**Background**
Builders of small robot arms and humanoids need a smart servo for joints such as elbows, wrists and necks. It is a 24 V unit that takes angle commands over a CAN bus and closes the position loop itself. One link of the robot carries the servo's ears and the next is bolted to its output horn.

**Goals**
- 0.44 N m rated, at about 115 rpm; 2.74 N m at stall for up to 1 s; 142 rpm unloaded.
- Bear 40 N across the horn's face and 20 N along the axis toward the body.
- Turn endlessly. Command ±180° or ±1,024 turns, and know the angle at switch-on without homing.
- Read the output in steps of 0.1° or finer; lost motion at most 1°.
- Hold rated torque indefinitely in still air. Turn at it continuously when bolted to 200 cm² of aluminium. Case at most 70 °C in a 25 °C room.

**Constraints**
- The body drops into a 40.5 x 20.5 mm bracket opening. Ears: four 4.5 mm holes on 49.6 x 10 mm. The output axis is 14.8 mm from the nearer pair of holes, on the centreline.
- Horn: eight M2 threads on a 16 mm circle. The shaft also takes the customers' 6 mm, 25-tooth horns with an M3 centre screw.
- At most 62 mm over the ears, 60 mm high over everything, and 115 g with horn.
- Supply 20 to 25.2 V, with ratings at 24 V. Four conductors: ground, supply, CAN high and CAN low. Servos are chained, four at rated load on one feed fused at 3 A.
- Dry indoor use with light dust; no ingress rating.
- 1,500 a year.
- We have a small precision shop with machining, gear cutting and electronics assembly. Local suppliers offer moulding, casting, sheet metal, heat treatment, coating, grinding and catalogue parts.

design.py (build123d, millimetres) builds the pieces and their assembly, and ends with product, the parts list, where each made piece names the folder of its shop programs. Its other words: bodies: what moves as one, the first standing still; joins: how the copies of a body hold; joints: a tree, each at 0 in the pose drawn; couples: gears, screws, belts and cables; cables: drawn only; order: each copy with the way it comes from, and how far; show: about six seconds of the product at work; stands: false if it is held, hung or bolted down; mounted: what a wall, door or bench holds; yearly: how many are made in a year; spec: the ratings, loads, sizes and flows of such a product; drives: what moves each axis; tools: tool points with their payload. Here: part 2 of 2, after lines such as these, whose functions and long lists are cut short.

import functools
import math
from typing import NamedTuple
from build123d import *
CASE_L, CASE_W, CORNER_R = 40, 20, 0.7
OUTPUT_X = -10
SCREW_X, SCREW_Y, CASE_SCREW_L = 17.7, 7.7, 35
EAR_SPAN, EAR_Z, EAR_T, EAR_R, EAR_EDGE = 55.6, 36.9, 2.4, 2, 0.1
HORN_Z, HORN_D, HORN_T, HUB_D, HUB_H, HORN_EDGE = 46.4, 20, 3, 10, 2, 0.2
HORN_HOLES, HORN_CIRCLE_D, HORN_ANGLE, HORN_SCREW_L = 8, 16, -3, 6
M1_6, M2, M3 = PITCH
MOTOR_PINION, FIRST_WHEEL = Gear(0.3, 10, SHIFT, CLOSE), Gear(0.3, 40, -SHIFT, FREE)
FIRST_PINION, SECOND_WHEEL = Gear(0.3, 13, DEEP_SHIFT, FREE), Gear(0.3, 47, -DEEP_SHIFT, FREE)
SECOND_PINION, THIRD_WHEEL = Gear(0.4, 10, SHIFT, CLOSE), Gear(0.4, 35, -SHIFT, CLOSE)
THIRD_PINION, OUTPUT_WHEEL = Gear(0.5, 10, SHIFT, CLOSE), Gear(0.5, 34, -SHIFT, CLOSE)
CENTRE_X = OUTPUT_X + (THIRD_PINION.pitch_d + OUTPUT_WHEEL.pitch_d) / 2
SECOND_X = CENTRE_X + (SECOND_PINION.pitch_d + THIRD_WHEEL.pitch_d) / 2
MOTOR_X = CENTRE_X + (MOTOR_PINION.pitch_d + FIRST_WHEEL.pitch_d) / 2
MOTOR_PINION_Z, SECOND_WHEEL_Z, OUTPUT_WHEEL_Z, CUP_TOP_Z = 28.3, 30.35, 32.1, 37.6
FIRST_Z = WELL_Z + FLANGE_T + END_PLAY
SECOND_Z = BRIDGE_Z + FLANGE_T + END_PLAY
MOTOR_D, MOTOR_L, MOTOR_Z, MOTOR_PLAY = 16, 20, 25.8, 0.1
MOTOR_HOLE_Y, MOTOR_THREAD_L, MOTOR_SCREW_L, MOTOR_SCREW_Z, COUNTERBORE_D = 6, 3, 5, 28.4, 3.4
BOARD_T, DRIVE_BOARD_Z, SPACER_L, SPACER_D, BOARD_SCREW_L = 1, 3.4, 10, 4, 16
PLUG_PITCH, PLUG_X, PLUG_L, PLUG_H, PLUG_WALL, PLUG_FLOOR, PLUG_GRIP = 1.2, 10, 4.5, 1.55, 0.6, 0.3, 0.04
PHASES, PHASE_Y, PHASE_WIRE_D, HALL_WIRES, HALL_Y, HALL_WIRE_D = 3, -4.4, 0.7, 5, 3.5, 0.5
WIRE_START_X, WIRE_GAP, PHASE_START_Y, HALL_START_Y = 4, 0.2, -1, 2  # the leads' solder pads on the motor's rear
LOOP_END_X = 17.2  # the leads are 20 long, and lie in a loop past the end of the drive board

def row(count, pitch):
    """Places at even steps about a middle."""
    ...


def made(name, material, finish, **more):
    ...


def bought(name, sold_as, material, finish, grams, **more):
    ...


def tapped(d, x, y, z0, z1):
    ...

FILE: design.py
def jis_screw(name, head, d, length, grams):
    thread = {**tapped(d, 0, 0, 0, -length), "male": True}
    return bought(name, f"{head} head screw M{d}x{length}, cross recess, JIS B 1111, with locking patch", "steel", "blackened steel", grams, threads=[thread])


def motor_wires(d, colours, start_y, plug_y):
    """Flat along the motor's rear, round a slanting half turn past the end of the drive board, and back into their plug."""
    high, low = MOTOR_Z - MOTOR_L - d / 2, DRIVE_BOARD_Z - (PLUG_H + PLUG_FLOOR) / 2
    wires = []
    for colour, at_start, at_plug in zip(colours, row(len(colours), d + WIRE_GAP), row(len(colours), PLUG_PITCH)):
        y0, y1 = start_y + at_start, plug_y + at_plug
        r = math.hypot(y1 - y0, high - low) / 2
        wires.append({"d": d, "finish": f"{colour} plastic", "through": [
            ["case", [WIRE_START_X, y0, high], [1, 0, 0]],
            ["case", [LOOP_END_X - r, y0, high], [1, 0, 0]],
            ["case", [LOOP_END_X, (y0 + y1) / 2, (high + low) / 2], [0, (y1 - y0) / (2 * r), (low - high) / (2 * r)]],
            ["case", [PLUG_X + PLUG_L / 2, y1, low], [-1, 0, 0]]]})
    return wires


def hinge(name, body, x, z):
    return {"name": name, "type": "hinge", "on": "case", "moves": body, "at": [x, 0, z], "axis": [0, 0, 1]}


def put(copies, way, travel):
    return {"put": copies, "from": [0, 0, way], "travel": travel}


def numbered(name, *numbers):
    return [f"{name}-{n}" for n in numbers]


ALUMINIUM, ANODISED = "aluminium 6061-T6", "black anodised"
MOTOR_NAME = "brushless motor 16 x 20, shaft 1.5, 24 V, 9 W continuous at 19800 rpm, 24600 rpm unloaded, 3 A peak, 3.3 V Hall sensors"
BEARING_NAME = "ball bearing MR126, 6 x 12 x 3"
ABOVE, BELOW = 1, -1

product = {
    "name": "CAN bus robot servo, 24 V",
    "yearly": 1500,
    "pieces": {
        **made("Top cover", ALUMINIUM, ANODISED),
        **made("Middle case", ALUMINIUM, ANODISED),
        **made("Bottom cover", ALUMINIUM, ANODISED),
        **made("Horn", ALUMINIUM, ANODISED),
        **made("Output gear", "stainless steel 420", "stainless steel"),
        **made("Third pinion", "stainless steel 420", "stainless steel"),
        **made("Third wheel", "stainless steel 420", "stainless steel"),
        **made("Second pinion", "stainless steel 420", "stainless steel"),
        **made("Second wheel", "stainless steel 420", "stainless steel"),
        **made("First pinion", "stainless steel 420", "stainless steel"),
        **made("First wheel", "stainless steel 420", "stainless steel"),
        **made("Motor pinion", "stainless steel 420", "stainless steel"),
        **made("Pin insert", "phosphor bronze", "bronze"),
        **made("Magnet carrier", ALUMINIUM, "aluminium"),
        **made("Drive board", "FR4", "green plastic"),
        **made("Sensor board", "FR4", "green plastic"),
        **made("Thermal pad", "silicone", "light blue rubber"),  # a soft, ceramic-filled grade
        **made("Insulating film", "PET", "#c98a2b plastic"),
        **bought("Motor", MOTOR_NAME, "steel", "nickel steel", 16, threads=[tapped(M1_6, 0, y, 0, -MOTOR_THREAD_L) for y in (-MOTOR_HOLE_Y, MOTOR_HOLE_Y)]),
        **bought("Motor rotor", MOTOR_NAME, "steel", "steel", 5),
        **bought("Bearing outer ring", BEARING_NAME, "bearing steel", "steel", 0.85),
        **bought("Bearing inner ring", BEARING_NAME, "bearing steel", "steel", 0.4),
        **bought("Magnet", "neodymium disc magnet 4 x 2, magnetised across", "neodymium", "nickel", 0.19),
        "Shaft seal": {"bought": "ORING 6x1", "material": "rubber NBR", "finish": "black rubber"},
        **bought("Case seal", "O-ring 29 x 0.6, NBR", "rubber NBR", "black rubber", 0.03),
        **jis_screw("Horn screw", "pan", M3, HORN_SCREW_L, 0.6),
        **jis_screw("Case screw", "binding", M2, CASE_SCREW_L, 0.8),
        "Board screw": {"bought": f"ISO7045 M2x{BOARD_SCREW_L}"},
        "Motor screw": {"bought": f"ISO7045 M1.6x{MOTOR_SCREW_L}"},
        **bought("Spacer", "solder-in spacer sleeve 2.2 x 4 x 10 with a 2.9 pilot, tinned brass", "brass", "tin", 0.76),
        # Connectors and chips are one body each, with their contacts and leads
        **bought("Bus socket", "Molex Mini-SPOX socket 5268-04A, 4 ways, 2.5 mm pitch, 3 A a contact", "nylon", "white plastic", 0.45),
        **bought("Pin header", "pin header 2x3, 2.0 mm pitch, 2 A a contact", "nylon", "black plastic", 0.18),
        **bought("Pin receptacle", "pin header, female 2x3, 2.0 mm pitch, 2 A a contact", "nylon", "black plastic", 0.27),
        **bought("Logic header", "pin header 1x3, 2.0 mm pitch, 2 A a contact", "nylon", "black plastic", 0.09),
        **bought("Logic receptacle", "pin header, female 1x3, 2.0 mm pitch, 2 A a contact", "nylon", "black plastic", 0.14),
        **bought("Phase socket", "Molex Pico-EZmate socket 78171-0003, 3 ways", "nylon", "black plastic", 0.04),
        **bought("Phase plug", "Molex Pico-EZmate plug 78172-0003, 3 ways", "nylon", "white plastic", 0.03),
        **bought("Hall socket", "Molex Pico-EZmate socket 78171-0005, 5 ways", "nylon", "black plastic", 0.06),
        **bought("Hall plug", "Molex Pico-EZmate plug 78172-0005, 5 ways", "nylon", "white plastic", 0.05),
        **bought("Bridge chip", "three-phase motor driver chip DRV8316T, 35 V, 8 A peak, 0.3 W", "epoxy", "black plastic", 0.1),
        **bought("Encoder chip", "magnetic encoder chip AS5600, 12 bit", "epoxy", "black plastic", 0.08),
    },
    "bodies": {
        "case": ["Middle case-1"],
        "output shaft": ["Output gear-1", "Magnet carrier-1", "Magnet-1", "Horn-1", "Horn screw-1", *numbered("Bearing inner ring", 1, 2)],
        "third gear": ["Third wheel-1", "Third pinion-1"],
        "second gear": ["Second wheel-1", "Second pinion-1"],
        "first gear": ["First wheel-1", "First pinion-1"],
        "rotor": ["Motor rotor-1", "Motor pinion-1"],
    },
    "joins": [
        *[[copy, "Middle case-1", "press"] for copy in ("Pin insert-1", "Pin insert-2", "Bearing outer ring-1")],
        *[[copy, "Top cover-1", "press"] for copy in ("Pin insert-3", "Pin insert-4", "Bearing outer ring-2")],
        *[[f"{stage} pinion-1", f"{stage} wheel-1", "glue"] for stage in ("First", "Second", "Third")],  # the stub's teeth carry the torque; retaining compound takes up their play
        ["Motor pinion-1", "Motor rotor-1", "glue"],  # the flat carries the torque; retaining compound keeps it on
        ["Magnet carrier-1", "Output gear-1", "glue"],  # retaining compound, which leaves the thin journal its size and shuts the hollow shaft
        ["Magnet-1", "Magnet carrier-1", "glue"],
        *[[copy, "Drive board-1", "solder"] for copy in ("Bridge chip-1", "Bus socket-1", "Phase socket-1", "Hall socket-1", "Pin header-1", "Logic header-1", *numbered("Spacer", 1, 2))],
        *[[copy, "Sensor board-1", "solder"] for copy in ("Encoder chip-1", "Bus socket-2", "Pin receptacle-1", "Logic receptacle-1")],
        *[[f"{lead} plug-1", f"{lead} socket-1", "press"] for lead in ("Phase", "Hall")],
        *[[copy, "Bottom cover-1", "glue"] for copy in ("Insulating film-1", "Thermal pad-1")],  # film and pads are self-adhesive
        ["Thermal pad-2", "Motor-1", "glue"],
    ],
    # The output has no stop: it is commanded through 180 degrees each way, or through 1024 turns each way.
    "joints": [
        hinge("output", "output shaft", OUTPUT_X, HORN_Z),
        hinge("third gear", "third gear", CENTRE_X, OUTPUT_WHEEL_Z),
        hinge("second gear", "second gear", SECOND_X, SECOND_Z),
        hinge("first gear", "first gear", CENTRE_X, FIRST_Z),
        hinge("rotor", "rotor", MOTOR_X, MOTOR_Z),
    ],
    "couples": [
        {"follows": "third gear", "drive": "output", "ratio": -OUTPUT_WHEEL.teeth / THIRD_PINION.teeth, "between": ["Third pinion-1", "Output gear-1"]},
        {"follows": "second gear", "drive": "third gear", "ratio": -THIRD_WHEEL.teeth / SECOND_PINION.teeth, "between": ["Second pinion-1", "Third wheel-1"]},
        {"follows": "first gear", "drive": "second gear", "ratio": -SECOND_WHEEL.teeth / FIRST_PINION.teeth, "between": ["First pinion-1", "Second wheel-1"]},
        {"follows": "rotor", "drive": "first gear", "ratio": -FIRST_WHEEL.teeth / MOTOR_PINION.teeth, "between": ["Motor pinion-1", "First wheel-1"]},
    ],
    # 24600 rpm / 172.1 = 143 rpm unloaded. At 3 A the motor gives 25 mN m: x 172.1 x 0.9 for each of four meshes = 2.8 N m at stall.
    # Holding the rated torque takes 0.47 A and leaves 2.3 W in the case, 17 K over still air. Turning at it leaves up to 12.7 W:
    # continuous with the ears bolted to 200 cm2 of aluminium (3 K/W, 63 C), and a third of the time in free air (7.3 K/W).
    "drives": [{"joint": "output", "by": ["Motor-1", "Motor rotor-1"], "rated": 0.44, "peak": 2.74, "speed": 852, "brake": False}],
    "tools": [{"on": "Horn-1", "at": [OUTPUT_X + HORN_CIRCLE_D / 2, 0, HORN_Z + HORN_T], "payload_kg": 2}],  # the shaft's axial rating; on a 100 mm arm, rated torque lifts 0.45 kg
    # 24 V bus, 3 A in all: both 3 A sockets (ground, 24 V, CAN high, CAN low) are paralleled through the pin header,
    #   which carries 24 V and ground on two 2 A contacts each. The robot fuses each feed at 3 A, ahead of the lead.
    #   A chain is four servos at rated load, with current limits that add up to 3 A at most; one that needs its stall torque has its own feed.
    # Motor rail, 24 V, 3 A peak: from the bus through a 4 A fuse, past the surge diode and bulk capacitor, to the bridge chip and the
    #   step-down regulator. The diode holds 3 A under 35 V, and blows the fuse on a reversed lead.
    # 3.3 V rail, 0.1 A: from the step-down regulator to processor, CAN transceiver (58 V on its bus pins), encoder, memory and Hall sensors.
    # Motor: bridge chip, 8 A peak with its own current sensing and an enable for each phase -> phase socket -> three phase wires.
    #   Above 25.2 V the bridge brakes by shorting the winding, so a load that drives the horn feeds nothing back.
    # Hall sensors: five wires -> Hall socket -> the processor's timer.
    # Output encoder and turn memory: I2C, through the logic header. Supply divider: on the drive board.
    # Thermistor: on the drive board, against the motor's rear through a pad. The processor cuts the bridge at 70 C, after 1 s at stall, and on current.
    # There is no brake and no stop button: the robot's emergency stop cuts the 24 V ahead of the bus sockets.
    "cables": [
        *motor_wires(PHASE_WIRE_D, ("red", "yellow", "blue"), PHASE_START_Y, PHASE_Y),
        *motor_wires(HALL_WIRE_D, ("black", "white", "green", "grey", "red"), HALL_START_Y, HALL_Y),
    ],
    "order": [
        put(["Middle case-1"], ABOVE, 40),
        put(numbered("Pin insert", 1, 2), ABOVE, 12),
        put(["Bearing outer ring-1", "Bearing inner ring-1"], ABOVE, 12),
        {"group": "motor", "steps": [put(["Motor-1", "Motor rotor-1"], ABOVE, 30), put(["Motor pinion-1"], ABOVE, 6)]},
        put(["@motor"], BELOW, 26),  # heat-conducting paste fills the 0.05 round the can; it is no piece here
        put(numbered("Motor screw", 1, 2), ABOVE, 14),  # with threadlocker, which is no piece here
        put(["Thermal pad-2"], BELOW, 6),
        {"group": "first gear", "steps": [put(["First wheel-1"], ABOVE, 6), put(["First pinion-1"], ABOVE, 6)]},
        put(["@first gear"], ABOVE, 18),  # journals, teeth and O-rings are greased; the grease is no piece here
        {"group": "second gear", "steps": [put(["Second wheel-1"], ABOVE, 10), put(["Second pinion-1"], ABOVE, 8)]},
        put(["@second gear"], ABOVE, 16),
        {"group": "output shaft", "steps": [put(["Output gear-1"], ABOVE, 20), put(["Magnet carrier-1"], BELOW, 8), put(["Magnet-1"], BELOW, 6)]},
        put(["@output shaft"], ABOVE, 20),
        {"group": "third gear", "steps": [put(["Third wheel-1"], ABOVE, 6), put(["Third pinion-1"], BELOW, 8)]},
        put(["@third gear"], ABOVE, 20),
        put(["Case seal-1"], ABOVE, 22),
        {"group": "top cover", "steps": [
            put(["Top cover-1"], ABOVE, 20),
            put(numbered("Pin insert", 3, 4), BELOW, 16),
            put(["Shaft seal-1"], BELOW, 18),
            put(["Bearing outer ring-2", "Bearing inner ring-2"], BELOW, 16)]},
        put(["@top cover"], ABOVE, 22),
        {"group": "sensor board", "steps": [
            put(["Sensor board-1"], ABOVE, 6),
            put(["Encoder chip-1"], ABOVE, 6),
            put(["Pin receptacle-1", "Logic receptacle-1"], BELOW, 6),
            put(["Bus socket-2"], BELOW, 10)]},
        # The boards are plugged together on the bench, and the motor's plugs are pinched in while the stack is still in hand.
        {"group": "board stack", "steps": [
            put(["Drive board-1"], BELOW, 6),
            put(["Bridge chip-1", "Phase socket-1", "Hall socket-1"], BELOW, 6),
            put(["Pin header-1", "Logic header-1", *numbered("Spacer", 1, 2)], ABOVE, 6),
            put(["Bus socket-1"], ABOVE, 12),
            put(["@sensor board"], ABOVE, 8),
            put(["Phase plug-1", "Hall plug-1"], BELOW, 4)]},
        put(["@board stack"], BELOW, 12),
        put(numbered("Board screw", 1, 2), BELOW, 20),  # with threadlocker
        {"group": "bottom cover", "steps": [put(["Bottom cover-1"], BELOW, 12), put(["Insulating film-1", "Thermal pad-1"], ABOVE, 12)]},
        put(["@bottom cover"], BELOW, 12),
        put(numbered("Case screw", 1, 2, 3, 4), BELOW, 40),
        put(["Horn-1"], ABOVE, 8),
        put(["Horn screw-1"], ABOVE, 10),
    ],
    "show": [
        {"move": {"output": 90}, "seconds": 0.8},
        {"move": {"output": -180}, "seconds": 1.4},
        {"move": {"output": 180}, "seconds": 1.6},
        {"move": {"output": 720}, "seconds": 2.2, "steady": True},
    ],
    "stands": False,
    "mounted": ["Top cover-1"],
    "spec": {
        "grams": 101,
        "size": [EAR_SPAN, CASE_W, None],
        "volts": 24,
        "watts": 18,  # the most that is drawn at rated torque and speed; 5.3 W leave by the horn
        "loads": [
            {"joint": "output", "newton_metres": 2.74},
            {"on": "Horn-1", "newtons": 40, "way": [0, 1, 0], "at": [OUTPUT_X, 0, HORN_Z + HORN_T]},
            {"on": "Horn-1", "newtons": 20, "way": [0, 0, -1], "at": [OUTPUT_X, 0, HORN_Z + HORN_T]},
        ],
    },
}
